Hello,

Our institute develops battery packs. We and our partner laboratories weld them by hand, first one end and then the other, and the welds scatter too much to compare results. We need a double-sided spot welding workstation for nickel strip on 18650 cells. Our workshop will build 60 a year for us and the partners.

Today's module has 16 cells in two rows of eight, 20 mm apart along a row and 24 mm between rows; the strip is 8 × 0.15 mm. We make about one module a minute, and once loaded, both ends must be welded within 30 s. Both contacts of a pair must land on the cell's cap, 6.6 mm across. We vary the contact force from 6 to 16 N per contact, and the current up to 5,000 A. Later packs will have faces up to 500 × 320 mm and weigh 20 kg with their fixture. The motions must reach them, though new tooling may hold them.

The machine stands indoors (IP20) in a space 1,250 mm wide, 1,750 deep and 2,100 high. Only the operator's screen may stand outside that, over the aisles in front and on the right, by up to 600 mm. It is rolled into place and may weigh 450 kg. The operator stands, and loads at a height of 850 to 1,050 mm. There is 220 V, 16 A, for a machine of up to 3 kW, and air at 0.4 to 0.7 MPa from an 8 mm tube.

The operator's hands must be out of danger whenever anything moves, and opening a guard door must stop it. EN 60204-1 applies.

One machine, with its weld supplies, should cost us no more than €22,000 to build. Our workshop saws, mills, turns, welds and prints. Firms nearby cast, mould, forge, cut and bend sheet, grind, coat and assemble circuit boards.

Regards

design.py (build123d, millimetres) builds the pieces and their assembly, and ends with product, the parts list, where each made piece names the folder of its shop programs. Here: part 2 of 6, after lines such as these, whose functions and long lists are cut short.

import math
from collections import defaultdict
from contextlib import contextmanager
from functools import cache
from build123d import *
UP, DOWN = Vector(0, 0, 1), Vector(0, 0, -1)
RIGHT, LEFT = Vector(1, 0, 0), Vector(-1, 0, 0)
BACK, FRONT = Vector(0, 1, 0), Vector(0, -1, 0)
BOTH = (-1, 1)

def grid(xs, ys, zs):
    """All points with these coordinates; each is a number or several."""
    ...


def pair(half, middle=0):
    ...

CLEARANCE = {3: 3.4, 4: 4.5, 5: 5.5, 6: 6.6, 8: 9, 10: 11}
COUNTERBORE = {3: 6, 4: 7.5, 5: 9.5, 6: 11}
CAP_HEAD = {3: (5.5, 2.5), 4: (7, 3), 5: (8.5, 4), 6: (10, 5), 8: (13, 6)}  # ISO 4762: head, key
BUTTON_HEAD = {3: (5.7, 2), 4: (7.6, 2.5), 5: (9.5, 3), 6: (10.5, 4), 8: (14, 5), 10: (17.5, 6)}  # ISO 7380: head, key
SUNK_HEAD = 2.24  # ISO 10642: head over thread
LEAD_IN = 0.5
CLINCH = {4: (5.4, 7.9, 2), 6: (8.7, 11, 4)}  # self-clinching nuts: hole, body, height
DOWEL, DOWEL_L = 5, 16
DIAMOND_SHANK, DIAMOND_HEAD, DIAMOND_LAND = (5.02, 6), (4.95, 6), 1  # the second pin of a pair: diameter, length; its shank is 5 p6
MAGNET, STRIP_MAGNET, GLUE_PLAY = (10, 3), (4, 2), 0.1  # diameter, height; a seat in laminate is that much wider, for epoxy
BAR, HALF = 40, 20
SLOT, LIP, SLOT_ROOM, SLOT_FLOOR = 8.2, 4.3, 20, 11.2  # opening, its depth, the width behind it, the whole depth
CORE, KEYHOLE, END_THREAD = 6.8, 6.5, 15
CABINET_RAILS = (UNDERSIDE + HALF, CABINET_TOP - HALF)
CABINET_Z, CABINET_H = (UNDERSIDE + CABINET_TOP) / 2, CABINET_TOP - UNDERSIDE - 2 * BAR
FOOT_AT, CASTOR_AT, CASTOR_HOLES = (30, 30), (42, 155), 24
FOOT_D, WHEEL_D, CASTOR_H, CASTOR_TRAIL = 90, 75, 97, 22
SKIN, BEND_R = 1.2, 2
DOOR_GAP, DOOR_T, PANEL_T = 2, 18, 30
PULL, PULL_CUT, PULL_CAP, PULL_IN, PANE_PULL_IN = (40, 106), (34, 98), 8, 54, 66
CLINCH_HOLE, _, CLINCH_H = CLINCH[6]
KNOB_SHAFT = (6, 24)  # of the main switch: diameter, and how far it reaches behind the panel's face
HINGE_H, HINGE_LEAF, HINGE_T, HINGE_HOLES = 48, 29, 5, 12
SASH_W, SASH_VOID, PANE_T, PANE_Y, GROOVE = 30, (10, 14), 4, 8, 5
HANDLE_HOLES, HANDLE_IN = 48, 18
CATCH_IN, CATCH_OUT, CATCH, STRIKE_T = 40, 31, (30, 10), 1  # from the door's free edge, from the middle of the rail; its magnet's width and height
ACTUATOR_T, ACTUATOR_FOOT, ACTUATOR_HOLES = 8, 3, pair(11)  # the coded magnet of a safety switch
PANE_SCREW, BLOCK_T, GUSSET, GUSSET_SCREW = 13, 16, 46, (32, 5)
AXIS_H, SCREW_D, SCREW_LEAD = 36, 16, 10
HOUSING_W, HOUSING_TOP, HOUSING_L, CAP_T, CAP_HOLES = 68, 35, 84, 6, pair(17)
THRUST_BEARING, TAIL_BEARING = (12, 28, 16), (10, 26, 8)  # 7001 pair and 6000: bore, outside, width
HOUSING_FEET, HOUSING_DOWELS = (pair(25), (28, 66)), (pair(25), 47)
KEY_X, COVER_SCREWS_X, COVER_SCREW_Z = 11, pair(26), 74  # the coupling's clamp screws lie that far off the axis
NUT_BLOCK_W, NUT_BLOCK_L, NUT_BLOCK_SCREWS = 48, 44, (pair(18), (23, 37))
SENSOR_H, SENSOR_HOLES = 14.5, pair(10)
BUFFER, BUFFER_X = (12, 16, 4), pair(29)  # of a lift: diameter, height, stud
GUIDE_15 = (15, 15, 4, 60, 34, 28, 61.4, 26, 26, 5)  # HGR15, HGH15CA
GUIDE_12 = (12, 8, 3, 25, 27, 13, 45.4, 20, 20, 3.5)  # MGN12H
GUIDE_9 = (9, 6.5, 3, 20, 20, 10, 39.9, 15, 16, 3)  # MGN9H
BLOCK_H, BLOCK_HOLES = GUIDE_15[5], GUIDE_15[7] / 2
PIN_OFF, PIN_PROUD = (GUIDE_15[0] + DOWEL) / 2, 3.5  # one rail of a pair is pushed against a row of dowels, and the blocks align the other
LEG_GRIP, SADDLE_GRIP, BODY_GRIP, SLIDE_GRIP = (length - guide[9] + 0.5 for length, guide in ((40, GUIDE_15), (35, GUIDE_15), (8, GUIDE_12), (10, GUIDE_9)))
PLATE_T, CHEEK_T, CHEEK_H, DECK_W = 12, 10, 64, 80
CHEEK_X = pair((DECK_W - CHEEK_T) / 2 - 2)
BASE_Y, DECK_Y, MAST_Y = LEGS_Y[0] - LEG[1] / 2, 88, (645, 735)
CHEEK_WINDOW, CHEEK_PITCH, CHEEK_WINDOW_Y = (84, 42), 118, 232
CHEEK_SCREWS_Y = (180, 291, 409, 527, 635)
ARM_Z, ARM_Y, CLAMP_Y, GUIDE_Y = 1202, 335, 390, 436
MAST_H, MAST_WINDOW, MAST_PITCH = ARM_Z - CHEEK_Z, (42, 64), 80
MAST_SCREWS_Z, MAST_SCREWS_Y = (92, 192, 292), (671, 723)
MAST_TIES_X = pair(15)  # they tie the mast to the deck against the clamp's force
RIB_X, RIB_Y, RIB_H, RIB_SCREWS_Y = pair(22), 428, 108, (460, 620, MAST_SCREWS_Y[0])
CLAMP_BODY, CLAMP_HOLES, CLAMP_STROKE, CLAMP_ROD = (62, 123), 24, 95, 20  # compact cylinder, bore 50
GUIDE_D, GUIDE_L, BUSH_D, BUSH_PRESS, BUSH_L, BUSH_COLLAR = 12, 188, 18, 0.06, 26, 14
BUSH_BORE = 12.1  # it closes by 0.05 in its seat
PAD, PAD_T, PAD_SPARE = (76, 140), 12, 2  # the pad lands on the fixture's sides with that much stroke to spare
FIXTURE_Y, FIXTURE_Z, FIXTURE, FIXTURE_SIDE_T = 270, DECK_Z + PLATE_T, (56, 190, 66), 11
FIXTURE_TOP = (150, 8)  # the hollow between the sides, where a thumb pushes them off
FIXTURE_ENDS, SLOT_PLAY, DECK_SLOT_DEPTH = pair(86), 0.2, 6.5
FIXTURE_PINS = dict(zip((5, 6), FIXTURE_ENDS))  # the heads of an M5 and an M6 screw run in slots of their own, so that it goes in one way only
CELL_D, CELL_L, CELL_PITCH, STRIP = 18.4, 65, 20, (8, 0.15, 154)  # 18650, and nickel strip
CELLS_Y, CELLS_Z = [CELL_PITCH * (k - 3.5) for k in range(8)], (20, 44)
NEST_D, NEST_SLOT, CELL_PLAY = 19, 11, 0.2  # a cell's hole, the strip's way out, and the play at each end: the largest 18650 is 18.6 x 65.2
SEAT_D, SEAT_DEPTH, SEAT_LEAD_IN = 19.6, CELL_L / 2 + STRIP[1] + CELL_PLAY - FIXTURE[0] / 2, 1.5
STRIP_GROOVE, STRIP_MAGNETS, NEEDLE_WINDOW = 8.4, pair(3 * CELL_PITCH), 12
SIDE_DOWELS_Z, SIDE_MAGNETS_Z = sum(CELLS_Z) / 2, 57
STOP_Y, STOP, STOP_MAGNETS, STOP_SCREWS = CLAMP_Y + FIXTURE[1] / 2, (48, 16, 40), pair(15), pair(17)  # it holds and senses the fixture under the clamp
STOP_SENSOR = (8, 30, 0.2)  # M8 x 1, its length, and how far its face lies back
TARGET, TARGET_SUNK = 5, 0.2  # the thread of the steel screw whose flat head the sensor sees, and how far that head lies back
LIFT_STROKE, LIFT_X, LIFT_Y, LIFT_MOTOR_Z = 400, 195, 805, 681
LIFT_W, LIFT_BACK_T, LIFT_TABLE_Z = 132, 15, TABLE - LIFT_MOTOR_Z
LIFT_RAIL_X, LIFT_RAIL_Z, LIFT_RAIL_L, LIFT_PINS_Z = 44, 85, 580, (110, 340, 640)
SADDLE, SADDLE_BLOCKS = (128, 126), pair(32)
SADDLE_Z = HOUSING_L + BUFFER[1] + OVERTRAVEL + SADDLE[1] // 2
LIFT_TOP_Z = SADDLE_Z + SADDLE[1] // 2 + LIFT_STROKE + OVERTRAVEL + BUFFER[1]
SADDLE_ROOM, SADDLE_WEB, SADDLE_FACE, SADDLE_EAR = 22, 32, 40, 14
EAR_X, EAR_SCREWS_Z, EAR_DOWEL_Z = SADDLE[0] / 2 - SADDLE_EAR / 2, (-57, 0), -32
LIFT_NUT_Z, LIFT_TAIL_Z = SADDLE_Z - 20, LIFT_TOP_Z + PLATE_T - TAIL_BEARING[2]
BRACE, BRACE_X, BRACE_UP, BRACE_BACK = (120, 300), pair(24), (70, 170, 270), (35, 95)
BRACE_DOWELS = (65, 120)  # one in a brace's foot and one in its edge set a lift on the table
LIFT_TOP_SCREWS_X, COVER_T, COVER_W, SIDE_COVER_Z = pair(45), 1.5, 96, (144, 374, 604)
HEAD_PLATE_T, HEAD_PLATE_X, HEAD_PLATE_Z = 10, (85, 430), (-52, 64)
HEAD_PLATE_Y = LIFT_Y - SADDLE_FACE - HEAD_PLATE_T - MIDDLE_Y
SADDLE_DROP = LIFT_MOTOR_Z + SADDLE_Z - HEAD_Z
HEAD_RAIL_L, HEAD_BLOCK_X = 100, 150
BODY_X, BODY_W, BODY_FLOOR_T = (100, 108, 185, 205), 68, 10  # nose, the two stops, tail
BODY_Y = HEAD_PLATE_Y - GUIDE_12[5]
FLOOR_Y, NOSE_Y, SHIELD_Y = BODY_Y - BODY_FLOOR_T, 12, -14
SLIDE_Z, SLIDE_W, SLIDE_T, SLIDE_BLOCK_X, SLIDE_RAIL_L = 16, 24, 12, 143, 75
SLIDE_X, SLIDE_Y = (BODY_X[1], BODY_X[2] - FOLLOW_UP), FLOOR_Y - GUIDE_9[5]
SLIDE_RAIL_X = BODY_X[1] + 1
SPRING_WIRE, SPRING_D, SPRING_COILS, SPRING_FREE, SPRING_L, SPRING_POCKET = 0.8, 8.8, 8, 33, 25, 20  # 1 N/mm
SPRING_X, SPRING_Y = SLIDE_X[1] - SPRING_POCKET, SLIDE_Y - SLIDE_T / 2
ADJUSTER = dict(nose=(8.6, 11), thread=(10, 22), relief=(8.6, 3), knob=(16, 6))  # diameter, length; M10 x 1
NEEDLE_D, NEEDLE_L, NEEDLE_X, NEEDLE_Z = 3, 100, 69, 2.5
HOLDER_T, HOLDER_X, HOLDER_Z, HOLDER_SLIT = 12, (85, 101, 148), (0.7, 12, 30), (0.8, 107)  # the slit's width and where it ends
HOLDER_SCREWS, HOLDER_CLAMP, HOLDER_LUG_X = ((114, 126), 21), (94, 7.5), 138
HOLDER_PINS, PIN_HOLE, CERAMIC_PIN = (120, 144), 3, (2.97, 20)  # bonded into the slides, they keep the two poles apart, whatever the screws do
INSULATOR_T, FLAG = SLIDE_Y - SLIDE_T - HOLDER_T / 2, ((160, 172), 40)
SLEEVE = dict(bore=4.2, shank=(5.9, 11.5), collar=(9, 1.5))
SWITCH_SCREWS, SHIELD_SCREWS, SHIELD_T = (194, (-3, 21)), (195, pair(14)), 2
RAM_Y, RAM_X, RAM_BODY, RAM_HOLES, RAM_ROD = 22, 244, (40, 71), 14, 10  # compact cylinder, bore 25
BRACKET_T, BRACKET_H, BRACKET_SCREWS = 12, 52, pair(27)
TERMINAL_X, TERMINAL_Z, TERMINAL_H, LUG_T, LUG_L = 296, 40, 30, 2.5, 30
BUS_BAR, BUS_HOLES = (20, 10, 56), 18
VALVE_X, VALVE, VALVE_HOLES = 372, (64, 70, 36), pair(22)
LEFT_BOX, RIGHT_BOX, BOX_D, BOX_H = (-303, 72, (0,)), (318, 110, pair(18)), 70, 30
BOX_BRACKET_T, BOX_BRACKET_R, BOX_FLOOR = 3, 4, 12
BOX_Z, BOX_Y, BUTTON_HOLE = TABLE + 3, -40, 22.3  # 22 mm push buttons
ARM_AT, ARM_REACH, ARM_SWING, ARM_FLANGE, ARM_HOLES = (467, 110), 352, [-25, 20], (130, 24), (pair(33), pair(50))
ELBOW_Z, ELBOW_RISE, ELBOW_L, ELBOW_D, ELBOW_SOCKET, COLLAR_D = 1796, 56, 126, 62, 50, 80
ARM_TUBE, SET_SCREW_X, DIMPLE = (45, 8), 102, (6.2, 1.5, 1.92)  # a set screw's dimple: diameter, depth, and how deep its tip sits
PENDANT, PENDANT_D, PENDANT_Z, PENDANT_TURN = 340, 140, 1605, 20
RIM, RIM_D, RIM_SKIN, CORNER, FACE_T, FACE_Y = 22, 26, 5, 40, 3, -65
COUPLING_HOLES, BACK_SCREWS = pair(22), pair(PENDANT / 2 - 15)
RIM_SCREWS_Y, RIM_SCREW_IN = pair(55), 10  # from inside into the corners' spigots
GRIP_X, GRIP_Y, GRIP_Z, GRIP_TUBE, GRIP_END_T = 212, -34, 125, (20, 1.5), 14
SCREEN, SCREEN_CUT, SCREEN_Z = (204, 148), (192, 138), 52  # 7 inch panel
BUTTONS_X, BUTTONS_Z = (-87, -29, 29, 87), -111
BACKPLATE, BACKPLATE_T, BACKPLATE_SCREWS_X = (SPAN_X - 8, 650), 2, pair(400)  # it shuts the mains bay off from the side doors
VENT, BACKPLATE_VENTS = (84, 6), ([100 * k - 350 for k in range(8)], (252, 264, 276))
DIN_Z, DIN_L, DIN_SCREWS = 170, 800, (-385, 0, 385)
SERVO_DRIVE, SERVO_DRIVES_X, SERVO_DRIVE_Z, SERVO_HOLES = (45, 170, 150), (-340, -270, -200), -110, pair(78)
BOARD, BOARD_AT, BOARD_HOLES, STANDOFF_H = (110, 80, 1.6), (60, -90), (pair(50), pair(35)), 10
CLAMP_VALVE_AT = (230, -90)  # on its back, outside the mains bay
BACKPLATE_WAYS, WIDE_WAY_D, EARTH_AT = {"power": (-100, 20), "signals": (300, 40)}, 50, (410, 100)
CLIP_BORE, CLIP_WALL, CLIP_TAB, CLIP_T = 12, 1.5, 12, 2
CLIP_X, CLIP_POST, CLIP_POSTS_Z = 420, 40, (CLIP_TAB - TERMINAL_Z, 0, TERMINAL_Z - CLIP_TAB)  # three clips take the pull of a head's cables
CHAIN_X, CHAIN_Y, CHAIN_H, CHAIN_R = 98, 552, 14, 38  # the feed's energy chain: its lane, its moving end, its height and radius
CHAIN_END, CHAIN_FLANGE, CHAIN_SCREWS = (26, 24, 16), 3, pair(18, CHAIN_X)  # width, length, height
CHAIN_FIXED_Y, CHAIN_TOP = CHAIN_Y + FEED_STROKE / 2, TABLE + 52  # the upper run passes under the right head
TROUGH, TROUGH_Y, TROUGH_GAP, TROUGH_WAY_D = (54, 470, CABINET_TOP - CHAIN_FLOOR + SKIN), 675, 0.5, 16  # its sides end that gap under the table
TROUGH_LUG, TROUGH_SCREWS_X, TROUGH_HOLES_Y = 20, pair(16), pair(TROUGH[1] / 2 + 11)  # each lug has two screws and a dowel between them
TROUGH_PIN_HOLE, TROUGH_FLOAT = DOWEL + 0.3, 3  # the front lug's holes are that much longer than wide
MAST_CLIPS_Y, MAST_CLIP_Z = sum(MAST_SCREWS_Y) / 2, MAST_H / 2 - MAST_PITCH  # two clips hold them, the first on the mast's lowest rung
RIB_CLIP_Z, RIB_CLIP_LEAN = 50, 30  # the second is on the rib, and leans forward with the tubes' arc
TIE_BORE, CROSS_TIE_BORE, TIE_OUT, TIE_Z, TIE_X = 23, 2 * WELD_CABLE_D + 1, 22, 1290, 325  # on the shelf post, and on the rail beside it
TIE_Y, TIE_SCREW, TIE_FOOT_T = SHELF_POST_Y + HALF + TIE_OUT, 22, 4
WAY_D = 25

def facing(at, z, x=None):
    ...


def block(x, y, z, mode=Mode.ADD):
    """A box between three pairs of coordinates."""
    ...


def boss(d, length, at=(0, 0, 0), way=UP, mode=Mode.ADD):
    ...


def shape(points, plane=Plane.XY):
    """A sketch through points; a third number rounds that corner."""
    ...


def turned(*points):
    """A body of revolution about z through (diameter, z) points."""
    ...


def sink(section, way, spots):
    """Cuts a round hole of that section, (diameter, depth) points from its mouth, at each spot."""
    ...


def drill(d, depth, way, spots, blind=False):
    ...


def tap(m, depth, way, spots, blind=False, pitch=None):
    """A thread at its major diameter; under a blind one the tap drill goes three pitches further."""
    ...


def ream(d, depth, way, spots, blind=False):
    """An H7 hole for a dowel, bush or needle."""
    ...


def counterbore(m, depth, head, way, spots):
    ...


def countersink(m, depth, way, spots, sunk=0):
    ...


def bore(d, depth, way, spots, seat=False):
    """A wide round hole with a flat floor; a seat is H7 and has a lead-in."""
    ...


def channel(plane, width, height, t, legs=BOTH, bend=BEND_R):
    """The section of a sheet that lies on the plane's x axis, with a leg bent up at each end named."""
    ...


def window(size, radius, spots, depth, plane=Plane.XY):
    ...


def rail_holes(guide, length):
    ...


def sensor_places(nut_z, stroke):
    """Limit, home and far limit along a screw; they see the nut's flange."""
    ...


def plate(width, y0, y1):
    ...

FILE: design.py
@cache
def make_chain_trough():
    """It hangs under the table's slot by a lug at each end, carries the chain's lower run and fixed end, and keeps spatter out of the cabinet."""
    width, length, depth = TROUGH
    wall, outer, (front, rear) = length / 2, BEND_R + SKIN, TROUGH_HOLES_Y
    end = [(wall, 0, outer), (wall, depth - SKIN, BEND_R), (wall + TROUGH_LUG, depth - SKIN), (wall + TROUGH_LUG, depth), (wall - SKIN, depth, outer), (wall - SKIN, SKIN, BEND_R)]
    with BuildPart() as part:
        extrude(shape(end + [(-y, *rest) for y, *rest in end[::-1]], Plane.YZ), width / 2 - outer, both=True)
        extrude(channel(Plane.XZ, width, depth - TROUGH_GAP, SKIN), wall - outer, both=True)
        for d, xs in ((CLEARANCE[4], TROUGH_SCREWS_X), (TROUGH_PIN_HOLE, 0)):
            drill(d, SKIN, DOWN, grid(xs, rear, depth))
            with BuildSketch(Plane.XY.offset(depth)):
                with Locations(*grid(xs, front, 0)):
                    SlotCenterToCenter(TROUGH_FLOAT, d, rotation=90)
            extrude(amount=-SKIN, mode=Mode.SUBTRACT)
        drill(CLINCH[4][0], SKIN, UP, grid([x - CHAIN_X for x in CHAIN_SCREWS], CHAIN_FIXED_Y - TROUGH_Y, 0))
        drill(TROUGH_WAY_D, SKIN, FRONT, [(0, wall, depth / 2)])
    return part.part


@cache
def make_carriage_cheek():
    """Lies flat: x is the machine's y, y its height."""
    top, foot, low, high = DECK_Y + 4, BASE_Y + 2, *pair(CHEEK_WINDOW[1] / 2, CHEEK_H / 2)
    with BuildPart() as part:
        extrude(shape([(foot, 0), (MAST_Y[0], 0), (MAST_Y[0], CHEEK_H), (top, CHEEK_H)]), CHEEK_T, UP)
        extrude(shape([(foot + 6, low, 6), (foot + 30, low, 6), (foot + 30, high, 6), (top + 22, high, 6)]), CHEEK_T, UP, mode=Mode.SUBTRACT)
        window(CHEEK_WINDOW, 6, [(CHEEK_WINDOW_Y + k * CHEEK_PITCH, CHEEK_H / 2) for k in range(4)], CHEEK_T)
        tap(5, 11, BACK, grid(CHEEK_SCREWS_Y, 0, CHEEK_T / 2), blind=True)
        tap(5, 11, FRONT, grid(CHEEK_SCREWS_Y, CHEEK_H, CHEEK_T / 2), blind=True)
    return part.part


@cache
def make_deck():
    with BuildPart() as part:
        plate(DECK_W, DECK_Y, MAST_Y[0])
        with BuildSketch(Plane.XY.offset(PLATE_T)):  # they guide the fixture and stop it at the front; at the rear it meets its stop block first
            for m, y in FIXTURE_PINS.items():
                head, start, end = CAP_HEAD[m][0], FIXTURE_Y + y, CLAMP_Y + y + 1
                with Locations((0, (start + end) / 2)):
                    SlotOverall(end - start + head, head + SLOT_PLAY, rotation=90)
        extrude(amount=-DECK_SLOT_DEPTH, mode=Mode.SUBTRACT)
        tap(6, 10, FRONT, grid(MAST_TIES_X, MAST_Y[0], PLATE_T / 2), blind=True)
        tap(5, PLATE_T, DOWN, grid(STOP_SCREWS, STOP_Y + STOP[1] / 2 + 1, PLATE_T))
        counterbore(5, PLATE_T, 5.5, DOWN, grid(CHEEK_X, CHEEK_SCREWS_Y, PLATE_T))
    return part.part


@cache
def make_fixture_stop():
    """Its face is y = 0. Two magnets draw the fixture the last few millimetres and hold it; the sensor between them lets the cycle start."""
    width, depth, height = STOP
    with BuildPart() as part:
        block(pair(width / 2), (0, depth), (0, height))
        bore(*MAGNET, BACK, grid(STOP_MAGNETS, 0, SIDE_DOWELS_Z))
        tap(STOP_SENSOR[0], depth, BACK, [(0, 0, SIDE_DOWELS_Z)], pitch=1)
        drill(CLEARANCE[5], height, DOWN, grid(STOP_SCREWS, depth / 2 + 1, height))
    return part.part


@cache
def make_mast_front():
    with BuildPart() as part:
        plate(DECK_W, 0, MAST_H)
        drill(CLEARANCE[5], PLATE_T, DOWN, grid(CHEEK_X, MAST_SCREWS_Z, PLATE_T))
        drill(CLEARANCE[6], PLATE_T, DOWN, grid(MAST_TIES_X, CHEEK_H + PLATE_T / 2, PLATE_T))
    return part.part


@cache
def make_mast_cheek():
    """Lies flat: x is the machine's y, y its height."""
    front, rear = MAST_Y[0] + PLATE_T, MAST_Y[1]
    with BuildPart() as part:
        block((front, rear), (0, MAST_H), (0, CHEEK_T))
        window(MAST_WINDOW, 6, [(sum(MAST_SCREWS_Y) / 2, MAST_H / 2 + MAST_PITCH * k) for k in (-1.5, -0.5, 0.5, 1.5)], CHEEK_T)
        tap(5, 11, RIGHT, grid(front, MAST_SCREWS_Z, CHEEK_T / 2), blind=True)
        tap(5, 11, BACK, grid(MAST_SCREWS_Y, 0, CHEEK_T / 2), blind=True)
        tap(5, 11, FRONT, grid(MAST_SCREWS_Y, MAST_H, CHEEK_T / 2), blind=True)
        tap(5, CHEEK_T, DOWN, [(MAST_CLIPS_Y, MAST_CLIP_Z, CHEEK_T)])
    return part.part


@cache
def make_clamp_arm():
    with BuildPart() as part:
        plate(DECK_W, ARM_Y, MAST_Y[1])
        drill(CLAMP_ROD + 4, PLATE_T, DOWN, [(0, CLAMP_Y, PLATE_T)])
        ream(BUSH_D, PLATE_T, DOWN, [(0, GUIDE_Y, PLATE_T)])
        drill(CLEARANCE[5], PLATE_T, DOWN, grid(CHEEK_X, MAST_SCREWS_Y, PLATE_T) + grid(RIB_X, RIB_SCREWS_Y, PLATE_T))
        drill(CLEARANCE[8], PLATE_T, DOWN, grid(pair(CLAMP_HOLES), pair(CLAMP_HOLES, CLAMP_Y), PLATE_T))
    return part.part


@cache
def make_clamp_rib():
    """Lies flat: x is the machine's y, y its height."""
    with BuildPart() as part:
        extrude(shape([(RIB_Y, 0), (MAST_Y[1], 0), (MAST_Y[1], 30, 6), (MAST_Y[0], RIB_H, 10), (RIB_Y + 108, RIB_H, 10), (RIB_Y, 44, 6)]), CHEEK_T, UP)
        window((130, 56), 12, [(RIB_Y + 150, RIB_H / 2 - 2)], CHEEK_T)
        tap(5, 11, BACK, grid(RIB_SCREWS_Y, 0, CHEEK_T / 2), blind=True)
        tap(5, CHEEK_T, DOWN, [(MAST_CLIPS_Y, RIB_CLIP_Z, CHEEK_T)])
    return part.part


@cache
def make_guide_bush():
    """Its collar stands on z = 0."""
    shank, low = BUSH_D + BUSH_PRESS, BUSH_COLLAR - BUSH_L
    with BuildPart() as part:
        add(turned((BUSH_BORE, low), (shank - 2 * LEAD_IN, low), (shank, low + LEAD_IN), (shank, 0), (BUSH_D + 4, 0), (BUSH_D + 4, BUSH_COLLAR),
                   (BUSH_BORE + 2 * LEAD_IN, BUSH_COLLAR), (BUSH_BORE, BUSH_COLLAR - LEAD_IN)))
    return part.part


@cache
def make_pad_plate():
    with BuildPart() as part:
        with BuildSketch():
            RectangleRounded(*PAD, 3)
        extrude(amount=PLATE_T)
        drill(CLEARANCE[10], PLATE_T, UP, [(0, 0, 0)])
        drill(CLEARANCE[6], PLATE_T, UP, [(0, GUIDE_Y - CLAMP_Y, 0)])
    return part.part


@cache
def make_clamp_pad():
    with BuildPart() as part:
        with BuildSketch():
            RectangleRounded(*PAD, 3)
        extrude(amount=PAD_T)
        drill(20, PAD_T, UP, [(0, 0, 0)])  # room for the screws' heads
        drill(14, PAD_T, UP, [(0, GUIDE_Y - CLAMP_Y, 0)])
    return part.part


def cell_rows(plane, d, slot, rise=0):
    """A circle for each cell, and a slot that joins each row."""
    with BuildSketch(plane) as sketch:
        with Locations(*[(0, z + rise) for z in CELLS_Z]):
            Rectangle(CELLS_Y[-1] - CELLS_Y[0], slot)
            with GridLocations(CELL_PITCH, 0, len(CELLS_Y), 1):
                Circle(d / 2)
    return sketch.sketch


@cache
def make_fixture_body():
    """A nest that holds each cell over its length; the welded rows slide out sideways, with their strips."""
    width, length, height = FIXTURE
    seat = (MAGNET[0] + GLUE_PLAY, MAGNET[1])
    with BuildPart() as part:
        block(pair(width / 2), pair(length / 2), (0, height))
        block(pair(width / 2), pair(FIXTURE_TOP[0] / 2), (height - FIXTURE_TOP[1], height), Mode.SUBTRACT)
        extrude(cell_rows(Plane.YZ, NEST_D, NEST_SLOT, (NEST_D - CELL_D) / 2), width / 2, both=True, mode=Mode.SUBTRACT)
        for m, y in FIXTURE_PINS.items():
            tap(m, 12, UP, [(0, y, 0)], blind=True)
        for side in BOTH:
            ream(DOWEL, DOWEL_L / 2, LEFT * side, grid(side * width / 2, FIXTURE_ENDS, SIDE_DOWELS_Z), blind=True)
            bore(*seat, LEFT * side, grid(side * width / 2, FIXTURE_ENDS, SIDE_MAGNETS_Z))
        bore(*seat, FRONT, grid(STOP_MAGNETS, length / 2, SIDE_DOWELS_Z))
        bore(COUNTERBORE[TARGET], TARGET + TARGET_SUNK, FRONT, [(0, length / 2, SIDE_DOWELS_Z)])
        tap(TARGET, 17, FRONT, [(0, length / 2, SIDE_DOWELS_Z)], blind=True)
    return part.part


def fixture_side_blank():
    with BuildPart() as part:
        block(pair(FIXTURE[1] / 2), (0, FIXTURE[2]), (0, FIXTURE_SIDE_T))
        extrude(cell_rows(Plane.XY.offset(FIXTURE_SIDE_T), SEAT_D, STRIP_GROOVE), -SEAT_DEPTH, mode=Mode.SUBTRACT)
    return part.part


@cache
def make_fixture_side():
    """Lies on its outer face, x along the fixture, y from its foot. Small magnets hold a strip in each groove; it goes on two dowels, and two magnets keep it there."""
    t, lead, half = FIXTURE_SIDE_T, SEAT_LEAD_IN, STRIP_GROOVE / 2
    cells = grid(CELLS_Y, CELLS_Z, t)
    with BuildPart() as part:
        add(fixture_side_blank())
        sink([(SEAT_D + 2 * lead, 0), (SEAT_D - 2, lead + 1)], DOWN, cells)
        for y in CELLS_Z:
            extrude(shape([(y - half - lead, t), (y - half, t - lead), (y + half, t - lead), (y + half + lead, t)], Plane.YZ), CELLS_Y[-1], both=True, mode=Mode.SUBTRACT)
        drill(NEEDLE_WINDOW, t, DOWN, cells)
        drill(DOWEL + 0.1, t, DOWN, grid(FIXTURE_ENDS, SIDE_DOWELS_Z, t))
        bore(MAGNET[0] + GLUE_PLAY, MAGNET[1], DOWN, grid(FIXTURE_ENDS, SIDE_MAGNETS_Z, t))
        bore(STRIP_MAGNET[0] + GLUE_PLAY, STRIP_MAGNET[1] - CELL_PLAY, DOWN, grid(STRIP_MAGNETS, CELLS_Z, t - SEAT_DEPTH))
    return part.part


# ---------------------------------------------------------------- lifts


def lift_rail_screws(y):
    return grid(pair(LIFT_RAIL_X), y, [LIFT_RAIL_Z + z for z in rail_holes(GUIDE_15, LIFT_RAIL_L)])


def saddle_screws(y, z=0):
    return grid([x + dx for x in pair(LIFT_RAIL_X) for dx in pair(BLOCK_HOLES)], y, [z + at + dz for at in SADDLE_BLOCKS for dz in pair(BLOCK_HOLES)])


def lift_nut_screws(y, z=0):
    return grid(NUT_BLOCK_SCREWS[0], y, [z + LIFT_NUT_Z - SADDLE_Z + dz for dz in NUT_BLOCK_SCREWS[1]])


@cache
def make_lift_back():
    """Its face is y = 0."""
    t, sensors = LIFT_BACK_T, sensor_places(LIFT_NUT_Z, LIFT_STROKE)
    with BuildPart() as part:
        block(pair(LIFT_W / 2), (-t, 0), (0, LIFT_TOP_Z))
        tap(4, t, FRONT, lift_rail_screws(0))
        tap(3, t, FRONT, grid(SENSOR_HOLES, 0, sensors))
        drill(5, t, FRONT, grid(0, 0, sensors))
        ream(DOWEL, t, FRONT, grid(HOUSING_DOWELS[0], 0, HOUSING_DOWELS[1]) + grid(LIFT_RAIL_X + PIN_OFF, 0, LIFT_PINS_Z) + grid(BRACE_X, 0, LIFT_TABLE_Z + BRACE_DOWELS[1]))
        counterbore(6, t, 6.5, FRONT, grid(BRACE_X, 0, [LIFT_TABLE_Z + z for z in BRACE_UP]))
        counterbore(6, t, 6.5, BACK, grid(HOUSING_FEET[0], -t, HOUSING_FEET[1]))
        tap(6, 13, DOWN, grid(LIFT_TOP_SCREWS_X, -t / 2, LIFT_TOP_Z), blind=True)
        for side in BOTH:
            tap(4, 8, LEFT * side, grid(side * LIFT_W / 2, -t / 2, SIDE_COVER_Z), blind=True)
    return part.part


@cache
def make_lift_brace():
    depth, height = BRACE
    with BuildPart() as part:
        extrude(shape([(0, 0), (depth, 0), (depth, 24, 6), (26, height, 6), (0, height)]), PLATE_T, UP)
        tap(6, 13, RIGHT, grid(0, BRACE_UP, PLATE_T / 2), blind=True)
        tap(6, 13, BACK, grid(BRACE_BACK, 0, PLATE_T / 2), blind=True)
        ream(DOWEL, 7, BACK, [(BRACE_DOWELS[0], 0, PLATE_T / 2)], blind=True)
        ream(DOWEL, 7, RIGHT, [(0, BRACE_DOWELS[1], PLATE_T / 2)], blind=True)
    return part.part


@cache
def make_saddle():
    """It straddles the screw; its ears reach round the cover."""
    width, length = SADDLE
    foot = BLOCK_H - AXIS_H
    with BuildPart() as part:
        block(pair(width / 2), (foot, SADDLE_FACE), pair(length / 2))
        block(pair(NUT_BLOCK_W / 2 + 1), (foot, SADDLE_ROOM), pair(length / 2), Mode.SUBTRACT)
        block(pair(width / 2 - SADDLE_EAR), (SADDLE_WEB, SADDLE_FACE), pair(length / 2), Mode.SUBTRACT)
        counterbore(4, SADDLE_FACE - foot, SADDLE_FACE - foot - SADDLE_GRIP, FRONT, saddle_screws(SADDLE_FACE))
        counterbore(5, SADDLE_WEB - SADDLE_ROOM, 5.5, FRONT, lift_nut_screws(SADDLE_WEB))
        tap(5, 12, FRONT, grid(pair(EAR_X), SADDLE_FACE, EAR_SCREWS_Z), blind=True)
        ream(DOWEL, 7, FRONT, grid(pair(EAR_X), SADDLE_FACE, EAR_DOWEL_Z), blind=True)
    return part.part

@cache
def make_lift_top():
    with BuildPart() as part:
        block(pair(LIFT_W / 2), (-AXIS_H - LIFT_BACK_T, HOUSING_TOP), (0, PLATE_T))
        bore(TAIL_BEARING[1], PLATE_T, UP, [(0, 0, 0)], seat=True)
        counterbore(6, PLATE_T, 7, DOWN, grid(LIFT_TOP_SCREWS_X, -AXIS_H - LIFT_BACK_T / 2, PLATE_T))
        tap(BUFFER[2], PLATE_T, DOWN, grid(BUFFER_X, 0, PLATE_T))
        tap(4, 8, FRONT, grid(COVER_SCREWS_X, HOUSING_TOP, PLATE_T / 2), blind=True)
    return part.part


@cache
def make_lift_cover():
    """Lies flat, y along the screw."""
    ends = COVER_SCREW_Z - 8, LIFT_TOP_Z + PLATE_T
    with BuildPart() as part:
        with BuildSketch():
            with Locations((0, sum(ends) / 2)):
                RectangleRounded(COVER_W, ends[1] - ends[0], 2)
        extrude(amount=COVER_T)
        drill(CLEARANCE[4], COVER_T, UP, grid(COVER_SCREWS_X, (COVER_SCREW_Z, LIFT_TOP_Z + PLATE_T / 2), 0))
    return part.part


@cache
def make_lift_side_cover():
    """Lies flat, x away from the lift's back, y along the screw."""
    xs, ys = (-AXIS_H - LIFT_BACK_T, HOUSING_TOP), (LIFT_TABLE_Z + 2, LIFT_TOP_Z + PLATE_T)
    with BuildPart() as part:
        with BuildSketch():
            with Locations((sum(xs) / 2, sum(ys) / 2)):
                RectangleRounded(xs[1] - xs[0], ys[1] - ys[0], 2)
        extrude(amount=COVER_T)
        drill(CLEARANCE[4], COVER_T, UP, grid(-AXIS_H - LIFT_BACK_T / 2, SIDE_COVER_Z, 0))
    return part.part


# ---------------------------------------------------------------- weld head


def head_plate_screws(y):
    return grid(pair(EAR_X, LIFT_X), y, [SADDLE_DROP + z for z in EAR_SCREWS_Z])


def head_rail_screws(y):
    return grid([HEAD_PLATE_X[0] + x for x in rail_holes(GUIDE_12, HEAD_RAIL_L)], y, 0)


def slide_rail_screws(y, zs):
    holes = rail_holes(GUIDE_9, SLIDE_RAIL_L)
    return grid((SLIDE_RAIL_X + holes[0], SLIDE_RAIL_X + holes[-1]), y, zs)


def block_screws(guide, x, y, z=0):
    return grid(pair(guide[8] / 2, x), y, pair(guide[7] / 2, z))


@cache
def make_head_plate():
    """All its holes go through, so that it serves both heads."""
    (x0, x1), (z0, z1), t = HEAD_PLATE_X, HEAD_PLATE_Z, HEAD_PLATE_T
    tab, low = pair(EAR_X + 11, LIFT_X), SADDLE_DROP + EAR_SCREWS_Z[0] - 9
    with BuildPart() as part:
        extrude(shape([(x0, z0, 4), (tab[0], z0, 10), (tab[0], low, 4), (tab[1], low, 4), (tab[1], z0, 10), (x1, z0, 4), (x1, z1, 4), (x0, z1, 4)], Plane.XZ), t, BACK)
        drill(CLEARANCE[5], t, BACK, head_plate_screws(0))
        ream(DOWEL, t, BACK, grid(pair(EAR_X, LIFT_X), 0, SADDLE_DROP + EAR_DOWEL_Z))
        tap(3, t, BACK, head_rail_screws(0))
        tap(4, t, BACK, grid(VALVE_X, 0, VALVE_HOLES))
        tap(5, t, BACK, grid(RAM_X - BRACKET_T / 2, 0, BRACKET_SCREWS) + grid(CLIP_X, 0, CLIP_POSTS_Z))
        tap(8, t, BACK, grid(TERMINAL_X, 0, pair(TERMINAL_Z)))
    return part.part


@cache
def make_head_body():
    """A tray: the needle slides run between its nose and its tail, which takes the adjusters, the rod's floating joint and the switches."""
    nose, stop, wall, tail = BODY_X
    with BuildPart() as part:
        extrude(shape([(nose, BODY_Y), (nose, NOSE_Y), (stop, NOSE_Y), (stop, FLOOR_Y), (wall, FLOOR_Y), (wall, SHIELD_Y), (tail, SHIELD_Y), (tail, BODY_Y)]), BODY_W / 2, both=True)
        counterbore(3, BODY_FLOOR_T, BODY_FLOOR_T - BODY_GRIP, BACK, block_screws(GUIDE_12, HEAD_BLOCK_X, FLOOR_Y))
        tap(3, BODY_FLOOR_T, FRONT, slide_rail_screws(BODY_Y, pair(SLIDE_Z)))
        tap(4, 10, BACK, grid(SHIELD_SCREWS[0], SHIELD_Y, SHIELD_SCREWS[1]), blind=True)
        tap(ADJUSTER["thread"][0], tail - wall, LEFT, grid(tail, SPRING_Y, pair(SLIDE_Z)), pitch=1)
        tap(6, tail - wall, LEFT, [(tail, RAM_Y, 0)])
        for side in BOTH:
            tap(3, 6.5, DOWN * side, grid(*SWITCH_SCREWS, side * BODY_W / 2), blind=True)
    return part.part


@cache
def make_needle_slide():
    """It has the holder's threads on both sides of its middle, so that it serves above and below."""
    face = SLIDE_Y - SLIDE_T
    with BuildPart() as part:
        block(SLIDE_X, (face, SLIDE_Y), pair(SLIDE_W / 2))
        counterbore(3, SLIDE_T, SLIDE_T - SLIDE_GRIP, BACK, block_screws(GUIDE_9, SLIDE_BLOCK_X, face))
        tap(4, SLIDE_T, BACK, grid(HOLDER_SCREWS[0], face, pair(HOLDER_SCREWS[1] - SLIDE_Z)))
        ream(PIN_HOLE, SLIDE_T, BACK, grid(HOLDER_PINS, face, 0))
        bore(SPRING_D + 0.4, SPRING_POCKET, LEFT, [(SLIDE_X[1], SPRING_Y, 0)])
    return part.part


@cache
def make_insulator():
    """It parts the holder from its slide; its flag fires the weld."""
    (flag0, flag1), flag_z, (z0, z1) = *FLAG, pair(SLIDE_W / 2, SLIDE_Z)
    with BuildPart() as part:
        extrude(shape([(SLIDE_X[0], z0), (flag1, z0), (flag1, flag_z), (flag0, flag_z), (flag0, z1, 4), (SLIDE_X[0], z1)], Plane.XZ), INSULATOR_T / 2, both=True)
        drill(CLEARANCE[4], INSULATOR_T, BACK, grid(HOLDER_SCREWS[0], -INSULATOR_T / 2, HOLDER_SCREWS[1]))
        drill(PIN_HOLE + 0.2, INSULATOR_T, BACK, grid(HOLDER_PINS, -INSULATOR_T / 2, SLIDE_Z))
    return part.part


def holder_blank(side):
    (nose, jaw, end), (inner, arm, outer) = HOLDER_X, HOLDER_Z
    outline = [(nose, inner), (jaw, inner), (jaw, arm, 4), (end, arm), (end, outer), (jaw, outer), (nose, arm)]
    with BuildPart() as part:
        extrude(shape([(x, side * z, *r) for x, z, *r in outline], Plane.XZ), HOLDER_T / 2, both=True)
    return part.part


def needle_holder(side):
    """Two copper jaws on an arm, which a screw draws onto the needle; side is 1 for the upper one, -1 for its mirror image below."""
    (nose, jaw, _), outer, (slit, root), half = HOLDER_X, HOLDER_Z[2], HOLDER_SLIT, HOLDER_T / 2
    with BuildPart() as part:
        add(holder_blank(side))
        block((nose, root), pair(slit / 2), (0, side * outer), Mode.SUBTRACT)
        ream(NEEDLE_D, jaw - nose + 1, RIGHT, [(nose, 0, side * NEEDLE_Z)])
        drill(6, HOLDER_T, BACK, grid(HOLDER_SCREWS[0], -half, side * HOLDER_SCREWS[1]))
        ream(PIN_HOLE, HOLDER_T, BACK, grid(HOLDER_PINS, -half, side * SLIDE_Z))
        tap(3, HOLDER_T, BACK, [(HOLDER_CLAMP[0], -half, side * HOLDER_CLAMP[1])])
        bore(CLEARANCE[3], half, BACK, [(HOLDER_CLAMP[0], -half, side * HOLDER_CLAMP[1])])
        tap(6, 11, DOWN * side, [(HOLDER_LUG_X, 0, side * outer)], blind=True)
    return part.part


@cache
def make_upper_holder():
    return needle_holder(1)


@cache
def make_lower_holder():
    return needle_holder(-1)


@cache
def make_holder_sleeve():
    (shank, length), (collar, height) = SLEEVE["shank"], SLEEVE["collar"]
    with BuildPart() as part:
        boss(collar, height)
        boss(shank, length, way=DOWN)
        Hole(SLEEVE["bore"] / 2)
    return part.part


@cache
def make_force_spring():
    with BuildPart() as part:
        boss(SPRING_D, SPRING_L)
        Hole(SPRING_D / 2 - SPRING_WIRE)
    return part.part


def adjuster_outline():
    """(diameter, z) from the nose that bears on the spring to the knurled knob; a turn is 0.1 kgf."""
    (nose, a), (thread, b), (relief, c), (knob, d) = ADJUSTER.values()
    rise = (thread - nose) / 2
    return [(0, 0), (nose - 1, 0), (nose, 0.5), (nose, a), (thread, a + rise), (thread, a + b), (relief, a + b), (relief, a + b + c),
            (knob, a + b + c), (knob, a + b + c + d - 1), (knob - 2, a + b + c + d), (0, a + b + c + d)]


@cache
def make_force_adjuster():
    with BuildPart() as part:
        add(turned(*adjuster_outline()))
    return part.part


@cache
def make_head_shield():
    with BuildPart() as part:
        extrude(shape([(BODY_X[0], -20, 2), (BODY_X[0] + 7, -27, 2), (BODY_X[3], -27, 2), (BODY_X[3], 27, 2), (BODY_X[0] + 7, 27, 2), (BODY_X[0], 20, 2)]), SHIELD_T, UP)
        drill(CLEARANCE[4], SHIELD_T, UP, grid(*SHIELD_SCREWS, 0))
        drill(11, SHIELD_T, UP, [(BODY_X[0] + 18, 0, 0)])
    return part.part


@cache
def make_cylinder_bracket():
    """x along the rod from the cylinder's face."""
    front = HEAD_PLATE_Y - BRACKET_H
    with BuildPart() as part:
        block((-BRACKET_T, 0), (front, HEAD_PLATE_Y), pair(BODY_W / 2))
        drill(RAM_ROD + 2, BRACKET_T, LEFT, [(0, RAM_Y, 0)])
        tap(4, BRACKET_T, LEFT, grid(0, pair(RAM_HOLES, RAM_Y), pair(RAM_HOLES)))
        drill(CLEARANCE[5], BRACKET_H, BACK, grid(-BRACKET_T / 2, front, BRACKET_SCREWS))
    return part.part


@cache
def make_bus_bar():
    """It stands on an insulating post and joins the weld cable to the needle's braid."""
    with BuildPart() as part:
        Box(*BUS_BAR)
        drill(CLEARANCE[8], BUS_BAR[1], FRONT, [(0, BUS_BAR[1] / 2, 0)])
        tap(8, BUS_BAR[1], FRONT, grid(0, BUS_BAR[1] / 2, pair(BUS_HOLES)))
    return part.part


# ---------------------------------------------------------------- pendant and controls

WALL_L = PENDANT - 2 * CORNER
RIM_VOID, RIM_VOID_AT = (RIM - 10, RIM_D - 6), (RIM / 2 - 2, PENDANT_D / 2 - RIM_D / 2)
SPIGOT_PLAY = 0.2  # of a corner in a rim, at each side but the one that its screw draws it against


def pendant_section():
    """x inward from the outer skin, y from the middle: two hollow rims, the front one grooved for the face."""
    y = PENDANT_D / 2
    half = [(0, y, 8), (RIM, y, 1), (RIM, y - RIM_D, 1), (RIM_SKIN, y - RIM_D, 1)]
    outline = shape(half + [(a, -b, r) for a, b, r in half[::-1]])
    with BuildSketch() as section:
        add(outline)
        with Locations(*grid(RIM_VOID_AT[0], pair(RIM_VOID_AT[1]), 0)):
            RectangleRounded(*RIM_VOID, 5, mode=Mode.SUBTRACT)
        with Locations((RIM - 4.5, FACE_Y)):
            Rectangle(4.5, FACE_T + 0.2, align=(Align.MIN, Align.MIN), mode=Mode.SUBTRACT)
    return section.sketch


def rim_screws(*ends):
    return grid(RIM, RIM_SCREWS_Y, [end * (WALL_L / 2 - RIM_SCREW_IN) for end in ends])


def pendant_wall():
    extrude(pendant_section(), WALL_L / 2, both=True)
    drill(CLEARANCE[4], RIM - RIM_VOID_AT[0], LEFT, rim_screws(*BOTH))


@cache
def make_pendant_bottom():
    with BuildPart() as part:
        pendant_wall()
    return part.part


@cache
def make_pendant_side():
    with BuildPart() as part:
        pendant_wall()
        drill(CLEARANCE[5], RIM_SKIN, RIGHT, grid(0, GRIP_Y, pair(GRIP_Z)))
    return part.part


@cache
def make_pendant_top():
    with BuildPart() as part:
        pendant_wall()
        drill(WAY_D, RIM_SKIN, RIGHT, [(0, 0, 0)])
        drill(CLEARANCE[6], RIM_SKIN, RIGHT, grid(0, COUPLING_HOLES, COUPLING_HOLES))
    return part.part


@cache
def make_pendant_face():
    side = PENDANT - 2 * RIM + 8
    with BuildPart() as part:
        with BuildSketch():
            RectangleRounded(side, side, 3)
        extrude(amount=FACE_T)
        window(SCREEN_CUT, 1, [(0, SCREEN_Z)], FACE_T)
        drill(BUTTON_HOLE, FACE_T, UP, grid(BUTTONS_X, BUTTONS_Z, 0))
    return part.part


@cache
def make_pendant_back():
    with BuildPart() as part:
        with BuildSketch():
            RectangleRounded(PENDANT - 16, PENDANT - 16, 8)
        extrude(amount=2)
        drill(CLEARANCE[4], 2, UP, grid(BACK_SCREWS, BACK_SCREWS, 0))
    return part.part


def tube(d, wall, length):
    with BuildSketch() as section:
        Circle(d / 2)
        Circle(d / 2 - wall, mode=Mode.SUBTRACT)
    extrude(section.sketch, length / 2, both=True)


@cache
def make_arm_tube():
    with BuildPart() as part:
        tube(*ARM_TUBE, ARM_REACH - 2 * (ELBOW_L - ELBOW_SOCKET))
        drill(*DIMPLE[:2], LEFT, grid(ARM_TUBE[0] / 2, 0, pair(ARM_REACH / 2 - SET_SCREW_X)), blind=True)
    return part.part


@cache
def make_pendant_grip():
    with BuildPart() as part:
        tube(*GRIP_TUBE, 2 * GRIP_Z - GRIP_END_T)
    return part.part


def board_screws(z):
    return grid([BOARD_AT[0] + x for x in BOARD_HOLES[0]], [BOARD_AT[1] + y for y in BOARD_HOLES[1]], z)


def servo_screws(z):
    return grid(SERVO_DRIVES_X, [SERVO_DRIVE_Z + y for y in SERVO_HOLES], z)


def clamp_valve_screws(z):
    return [(CLAMP_VALVE_AT[0], CLAMP_VALVE_AT[1] + y, z) for y in VALVE_HOLES]


def backplate_nuts(z):
    return grid(DIN_SCREWS, DIN_Z, z) + servo_screws(z)


@cache
def make_backplate():
    """Its face is z = 0."""
    with BuildPart() as part:
        with BuildSketch():
            RectangleRounded(*BACKPLATE, 5)
        extrude(amount=-BACKPLATE_T)
        drill(CLEARANCE[6], BACKPLATE_T, DOWN, grid(BACKPLATE_SCREWS_X, [z - CABINET_Z for z in CABINET_RAILS], 0))
        drill(WIDE_WAY_D, BACKPLATE_T, DOWN, [(x, y, 0) for x, y in BACKPLATE_WAYS.values()])
        drill(CLINCH_HOLE, BACKPLATE_T, DOWN, [(*EARTH_AT, 0)])
        drill(CLINCH[4][0], BACKPLATE_T, DOWN, backplate_nuts(0) + clamp_valve_screws(0))
        window(VENT, 2.5, grid(*BACKPLATE_VENTS, 0), -BACKPLATE_T)
        drill(4.2, BACKPLATE_T, DOWN, board_screws(0))
    return part.part


@cache
def make_interface_board():
    """It switches the four valves for the controller, and each lift's brake for its drive."""
    with BuildPart() as part:
        with BuildSketch():
            Rectangle(*BOARD[:2])
        extrude(amount=BOARD[2])
        drill(3.2, BOARD[2], UP, grid(*BOARD_HOLES, 0))
    return part.part


# ---------------------------------------------------------------- standard parts


def hexagon(across_flats, z0, z1, mode=Mode.ADD):
    with BuildSketch(Plane.XY.offset(z0)) as sketch:
        RegularPolygon(across_flats / 2, 6, major_radius=False)
    extrude(sketch.sketch, z1 - z0, mode=mode)


def slab(size, radius, z0, z1, at=(0, 0), mode=Mode.ADD):
    with BuildSketch(Plane.XY.offset(z0)) as sketch:
        with Locations(at):
            RectangleRounded(*size, radius)
    extrude(sketch.sketch, z1 - z0, mode=mode)


def ring(inside, outside, z0, z1):
    with BuildPart() as part:
        add(turned((inside, z0), (outside, z0), (outside, z1), (inside, z1)))
    return part.part


@cache
def make_cap_screw(m, length):
    head, key = CAP_HEAD[m]
    with BuildPart() as part:
        add(turned((0, -length), (m, -length), (m, 0), (head, 0), (head, 0.9 * m), (0.9 * head, m), (0, m)))
        hexagon(key, 0.45 * m, m, Mode.SUBTRACT)
    return part.part


@cache
def make_button_screw(m, length):
    (head, key), height = BUTTON_HEAD[m], 0.55 * m
    with BuildPart() as part:
        add(turned((0, -length), (m, -length), (m, 0), (head, 0), (head, 0.15 * height), (0.8 * head, 0.65 * height), (0.47 * head, height), (0, height)))
        hexagon(key, 0.4 * height, height, Mode.SUBTRACT)
    return part.part


@cache
def make_countersunk_screw(m, length):
    with BuildPart() as part:
        add(turned((0, -length), (m, -length), (m, (m - SUNK_HEAD * m) / 2), (SUNK_HEAD * m, 0), (0, 0)))
        hexagon(BUTTON_HEAD[m][1], -0.4 * m, 0, Mode.SUBTRACT)
    return part.part


@cache
def make_set_screw():
    with BuildPart() as part:
        add(turned((0, -10), (4.8, -10), (6, -9.4), (6, 0), (0, 0)))
        hexagon(3, -3, 0, Mode.SUBTRACT)
    return part.part


@cache
def make_dowel(d, length):
    with BuildPart() as part:
        add(turned((0, 0), (0.8 * d, 0), (d, 0.1 * d), (d, length - 0.1 * d), (0.8 * d, length), (0, length)))
    return part.part


def hammer_head():
    """It passes the slot's opening lengthwise and is turned behind the lips; the slot runs along x, the profile's face is z = 0."""
    block(pair(3.9), pair(8), (-LIP - 5, -LIP))


@cache
def make_diamond_pin():
    """Its head stands on z = 0, and is relieved along x."""
    (shank, depth), (head, height), land = DIAMOND_SHANK, DIAMOND_HEAD, DIAMOND_LAND / 2
    top = math.sqrt(head**2 / 4 - land**2)
    with BuildPart() as part:
        add(turned((0, -depth), (shank - 2 * LEAD_IN, -depth), (shank, LEAD_IN - depth), (shank, 0), (head, 0), (head, height - LEAD_IN), (head - 2 * LEAD_IN, height), (0, height)))
        for side in BOTH:
            relief = [(land + top * math.tan(math.radians(30)), 0), (land, top), (land, head), (head, head), (head, -head), (land, -head), (land, -top)]
            extrude(shape([(side * x, y) for x, y in relief]), height, UP, mode=Mode.SUBTRACT)
    return part.part


@cache
def make_slot_nut():
    with BuildPart() as part:
        hammer_head()
        Hole(3)
    return part.part


@cache
def make_clinch_nut(m):
    shank, body, height = CLINCH[m]
    with BuildPart() as part:
        add(turned((m, -0.9), (shank, -0.9), (shank, 0), (body, 0), (body, height), (m, height)))
    return part.part


@cache
def make_washer(inside, outside, t):
    return ring(inside, outside, 0, t)


@cache
def make_magnet(d, height):
    with BuildPart() as part:
        add(turned((0, 0), (d - 0.3, 0), (d, 0.2), (d, height - 0.2), (d - 0.3, height), (0, height)))
    return part.part


@cache
def make_clip_post():
    with BuildPart() as part:
        hexagon(8, 0, CLIP_POST)
        boss(5, 8, way=DOWN)
        drill(5, 10, DOWN, [(0, 0, CLIP_POST)])
    return part.part


@cache
def make_standoff():
    return ring(3, 4.2, 0, STANDOFF_H)


@cache
def make_thin_nut(m, across_flats):
    with BuildPart() as part:
        hexagon(across_flats, 0, m / 2)
        Hole(m / 2)
    return part.part


@cache
def make_slot_strip(length):
    mouth = SLOT / 2
    half = [(5.2, -0.8), (5.2, 0), (mouth, 0), (mouth, LIP), (mouth + 0.4, LIP), (mouth - 0.8, LIP + 1.4), (mouth - 0.8, 0)]
    with BuildPart() as part:
        extrude(shape(half + [(-x, y) for x, y in half[::-1]]), length / 2, both=True)
    return part.part


def barbed_peg(hole, at=(0, 0, 0)):
    """It points down; its three barbs are drawn as they sit, crushed in a hole of that diameter."""
    boss(hole - 0.6, 10, at, DOWN)
    with Locations(*[Vector(at) + DOWN * depth for depth in (3, 6, 9)]):
        add(turned((0, -1), (hole - 0.6, -1), (hole + 0.08, 0), (hole + 0.08, 1), (0, 1)))


@cache
def make_post_cap():
    with BuildPart() as part:
        slab((BAR + 1, BAR + 1), 2, 0, 3)
        barbed_peg(CORE)
    return part.part


@cache
def make_joining_plate():
    with BuildPart() as part:
        slab((30, 2 * BAR - 10), 3, 0, 4)
        drill(CLEARANCE[6], 4, UP, grid(0, pair(HALF), 0))
    return part.part


@cache
def make_corner_block():
    """It stands in the corner of an opening that lies toward +x and +z."""
    with BuildPart() as part:
        extrude(shape([(0, 0), (GUSSET, 0), (GUSSET, 4), (4, GUSSET), (0, GUSSET)], Plane.XZ.offset(-HALF)), BLOCK_T / 2, both=True)
        block((6, GUSSET - 4), pair(SLOT / 2 - 0.1, HALF), (0.5 - LIP, 0))
        counterbore(6, GUSSET + LIP, GUSSET - GUSSET_SCREW[1], DOWN, [(GUSSET_SCREW[0], HALF, GUSSET)])
        drill(6, BLOCK_T, BACK, [(PANE_SCREW, HALF - BLOCK_T / 2, PANE_SCREW)])
    return part.part


@cache
def make_edge_block():
    with BuildPart() as part:
        block(pair(12), pair(BLOCK_T / 2), (0, PANE_SCREW + 8))
        boss(7.8, LIP, way=DOWN)
        hammer_head()
        drill(6, BLOCK_T, BACK, [(0, -BLOCK_T / 2, PANE_SCREW)])
    return part.part


@cache
def make_tie_block(way, loop):
    """It is screwed on, with its tongue in the slot; its tie lies round cables that run that way."""
    with BuildPart() as part:
        block(pair(9), pair(9), (0, TIE_OUT - loop / 2))
        block((0, TIE_SCREW + 8), pair(9), (0, TIE_FOOT_T))
        block(pair(9), pair(SLOT / 2 - 0.1), (-3, 0))
        drill(CLEARANCE[6], TIE_FOOT_T, UP, [(TIE_SCREW, 0, 0)])
        with Locations(facing((0, 0, TIE_OUT), way)):
            add(turned((loop + 0.2, -4), (loop + 3, -4), (loop + 3, 4), (loop + 0.2, 4)))
    return part.part


def clip_middle(d):
    """The middle of a clip of that bore: how far it lies from its screw, and above its post."""
    return CLIP_TAB + (d - CLIP_BORE) / 2, d / 2 + CLIP_WALL


@cache
def make_cable_clip(d):
    """Its screw is at the origin."""
    tab, radius = clip_middle(d)
    with BuildPart() as part:
        block((-5, tab), pair(6), (0, CLIP_T))
        boss(2 * radius - 0.1, 12, (tab, -6, radius), BACK)
        drill(d, 12, BACK, [(tab, -6, radius)])
        drill(CLEARANCE[5], CLIP_T, UP, [(0, 0, 0)])
    return part.part


@cache
def make_chain_end():
    width, length, height = CHAIN_END
    with BuildPart() as part:
        slab((CHAIN_SCREWS[1] - CHAIN_SCREWS[0] + 9, length), 2, 0, CHAIN_FLANGE)
        block(pair(width / 2), pair(length / 2), (0, height))
        block(pair(width / 2 - 3), pair(length / 2), pair(CHAIN_H / 2, height / 2), Mode.SUBTRACT)
        drill(CLEARANCE[4], CHAIN_FLANGE, UP, grid([x - CHAIN_X for x in CHAIN_SCREWS], 0, 0))
    return part.part


def hinge_leaf(side, knuckles):
    """About the hinge's axis; the leaf lies toward side, its underside at y = HINGE_T."""
    block((side * 5.2, side * HINGE_LEAF), (0, HINGE_T), pair(HINGE_H / 2))
    for z0, z1 in knuckles:
        block((0, side * 5.2), (0, HINGE_T), (z0, z1))
        boss(9.6, z1 - z0, (0, 0, z0))
    countersink(6, HINGE_T, BACK, grid(side * (HALF + DOOR_GAP / 2), 0, pair(HINGE_HOLES)))


@cache
def make_hinge_frame_leaf():
    with BuildPart() as part:
        hinge_leaf(1, [(-HINGE_H / 2, -HINGE_H / 4), (HINGE_H / 4, HINGE_H / 2)])
        boss(5, HINGE_H / 2, (0, 0, -HINGE_H / 4))
    return part.part


@cache
def make_hinge_door_leaf():
    with BuildPart() as part:
        hinge_leaf(-1, [pair(HINGE_H / 4 - 0.1)])
        drill(5.1, HINGE_H, UP, [(0, 0, -HINGE_H / 2)])
    return part.part


@cache
def make_door_catch(reach):
    """It hangs on the inner face of a rail; its magnet reaches forward, under the rail, to the door at y = reach."""
    with BuildPart() as part:
        block(pair(CATCH[0] / 2), (BAR, BAR + 3), (-CATCH_OUT - CATCH[1] / 2, 10))
        block(pair(CATCH[0] / 2), (reach, BAR), pair(CATCH[1] / 2, -CATCH_OUT))
        drill(CLEARANCE[6], 3, BACK, [(0, BAR, 0)])
    return part.part


@cache
def make_door_strike():
    with BuildPart() as part:
        block(pair(12), (DOOR_T, DOOR_T + STRIKE_T), pair(CATCH[1] / 2, -CATCH_OUT))
    return part.part


def actuator_screws(y):
    return grid(ACTUATOR_HOLES, y, -BAR - DOOR_GAP)


@cache
def make_guard_actuator():
    with BuildPart() as part:
        block(pair(16), (DOOR_T, DOOR_T + ACTUATOR_FOOT), (-BAR - DOOR_GAP - 5, -CATCH_OUT))
        block(pair(16), (DOOR_T, DOOR_T + ACTUATOR_T), pair(CATCH[1] / 2, -CATCH_OUT))
        drill(CLEARANCE[4], ACTUATOR_FOOT, BACK, actuator_screws(DOOR_T))
    return part.part


@cache
def make_pull(panel):
    """Its rim lies on z = 0, its barbs catch behind a panel of that thickness; a cap closes each end of its scoop."""
    side = PULL_CUT[0] / 2 - 0.1
    with BuildPart() as part:
        slab(PULL, 2, -1.5, 0)
        slab([size - 0.2 for size in PULL_CUT], 1, 0, 14)
        for way in BOTH:
            slab((PULL[0], PULL_CAP), 2, -2.5, 0, (0, way * (PULL[1] - PULL_CAP) / 2))
            extrude(shape([(way * side, panel), (way * (side + 0.5), panel), (way * side, panel + 3)], Plane.XZ), 10, both=True)
            if panel == PANE_T:  # the heads of the caps' screws
                boss(6, 2, (0, way * (PULL_CUT[1] / 2 - 5), 14))
        extrude(shape([(1.5 - side, -1.5), (side - 1.5, -1.5), (side - 1.5, 12.5, 3), (1.5 - side, 12.5, 9)], Plane.XZ), PULL[1] / 2 - PULL_CAP, both=True, mode=Mode.SUBTRACT)
    return part.part


@cache
def make_bow_handle():
    with BuildPart() as part:
        with BuildSketch(Plane.YZ):
            with BuildLine():
                ThreePointArc((0, -HANDLE_HOLES - 11), (-26, 0), (0, HANDLE_HOLES + 11))
                Line((0, HANDLE_HOLES + 11), (0, HANDLE_HOLES - 5))
                ThreePointArc((0, HANDLE_HOLES - 5), (-20, 0), (0, 5 - HANDLE_HOLES))
                Line((0, 5 - HANDLE_HOLES), (0, -HANDLE_HOLES - 11))
            make_face()
        extrude(amount=5, both=True)
        for z in pair(HANDLE_HOLES):
            boss(8, 10, (0, 0, z), FRONT)
        drill(4, 8.5, FRONT, grid(0, 0, pair(HANDLE_HOLES)))
    return part.part


@cache
def make_corner_cleat():
    near, far, leg = 2, 2 + SASH_VOID[0], 45
    with BuildPart() as part:
        extrude(shape([(near, near), (leg, near), (leg, far), (far, far), (far, leg), (near, leg)], Plane.XZ.offset(-DOOR_T / 2)), SASH_VOID[1] / 2, both=True)
    return part.part


@cache
def make_foot_base():
    with BuildPart() as part:
        with BuildSketch(Plane.XZ):
            with BuildLine():
                Polyline((FOOT_D / 2, 12), (FOOT_D / 2, 2), (FOOT_D / 2 - 2, 0), (0, 0), (0, 32), (17, 32))
                ThreePointArc((17, 32), (33, 24), (FOOT_D / 2, 12))
            make_face()
        revolve(axis=Axis.Z)
    return part.part


@cache
def make_foot_stem():
    with BuildPart() as part:
        add(turned((0, 32), (32, 32), (26, 38), (16, 40), (16, 135), (0, 135)))
        hexagon(22, 40, 54)
    return part.part


WHEEL_Z = WHEEL_D / 2 - CASTOR_H


@cache
def make_castor_fork():
    cheek = [(-22, -13), (26, -13), (CASTOR_TRAIL + 14, WHEEL_Z - 10, 9), (CASTOR_TRAIL - 10, WHEEL_Z - 10, 9)]
    with BuildPart() as part:
        slab((64, 64), 6, -3, 0)
        boss(46, 13, way=DOWN)
        block(pair(18), (-22, 26), (-15, -12))
        for x in (-18, 15.5):
            extrude(shape(cheek, Plane.YZ.offset(x)), 2.5, RIGHT)
        boss(10, 36, (-18, CASTOR_TRAIL, WHEEL_Z), RIGHT)
        for side in BOTH:  # the axle's head and nut
            with BuildSketch(Plane.YZ.offset(side * 18)):
                with Locations((CASTOR_TRAIL, WHEEL_Z)):
                    RegularPolygon(6.5, 6, major_radius=False)
            extrude(amount=side * 3.5)
        drill(CLEARANCE[6], 3, DOWN, grid(pair(CASTOR_HOLES), pair(CASTOR_HOLES), 0))
    return part.part


@cache
def make_castor_wheel():
    with BuildPart() as part:
        Cylinder(WHEEL_D / 2, 30)
        fillet(part.edges().filter_by(GeomType.CIRCLE), 5)
        Hole(5)
    return part.part


@cache
def make_box_base(width):
    with BuildPart() as part:
        slab((width, BOX_D), 4, 0, BOX_H)
        slab((width - 6, BOX_D - 6), 2, BOX_FLOOR, BOX_H, mode=Mode.SUBTRACT)
        drill(4, BOX_FLOOR - 1, UP, grid(pair(width / 2 - 14), 0, 0))
        boss(16, 10, (math.copysign(width / 2, 100 - width), 10, 18), RIGHT * math.copysign(1, 100 - width))
    return part.part


@cache
def make_box_lid(width, buttons):
    with BuildPart() as part:
        slab((width, BOX_D), 4, BOX_H, 2 * BOX_H + 3)
        fillet(part.edges().group_by(Axis.Z)[-1], 3)
        slab((width - 6, BOX_D - 6), 2, BOX_H, 2 * BOX_H - 5, mode=Mode.SUBTRACT)
        drill(22, 8, DOWN, grid(buttons, 0, 2 * BOX_H + 3))
    return part.part


@cache
def make_button_bezel():
    with BuildPart() as part:
        add(turned((0, -16), (22, -16), (22, 0), (29, 0), (29, 6), (27, 8), (23, 8), (23, 3), (0, 3)))
    return part.part


@cache
def make_button_lens():
    with BuildPart() as part:
        add(turned((0, 3), (23, 3), (23, 9), (21, 10), (0, 10)))
    return part.part


@cache
def make_stop_mushroom():
    with BuildPart() as part:
        add(turned((0, 3), (23, 3), (23, 16), (40, 18), (40, 26), (32, 31), (0, 32)))
    return part.part


@cache
def make_contact_block():
    with BuildPart() as part:
        slab((30, 38), 3, -42, 0)
        drill(22, 16, DOWN, [(0, 0, 0)])
    return part.part


@cache
def make_main_switch():
    with BuildPart() as part:
        slab((48, 48), 4, -42, 0)
        drill(22, 16, DOWN, [(0, 0, 0)])
        drill(KNOB_SHAFT[0] + 0.1, KNOB_SHAFT[1] - SKIN, DOWN, [(0, 0, 0)])
    return part.part

@cache
def make_touch_panel():
    with BuildPart() as part:
        slab(SCREEN, 4, 0, 7)
        chamfer(part.edges().group_by(Axis.Z)[-1], 2)
        slab([size - 0.4 for size in SCREEN_CUT], 1, -30, 0)
        slab((156, 88), 1, 5, 7, (0, 6), Mode.SUBTRACT)
        slab((7, 9), 1, 6, 7, (SCREEN[0] / 2 - 8, SCREEN[1] / 2 - 9), Mode.SUBTRACT)  # the window of its power lamp
        for way in BOTH:  # spring clips that catch behind the face
            side = SCREEN_CUT[0] / 2 - 0.2
            extrude(shape([(way * side, -FACE_T), (way * (side + 0.7), -FACE_T), (way * side, -FACE_T - 6)], Plane.XZ), 40, both=True)
    return part.part


@cache
def make_touch_glass():
    with BuildPart() as part:
        slab((156, 88), 1, 5, 6, (0, 6))
    return part.part
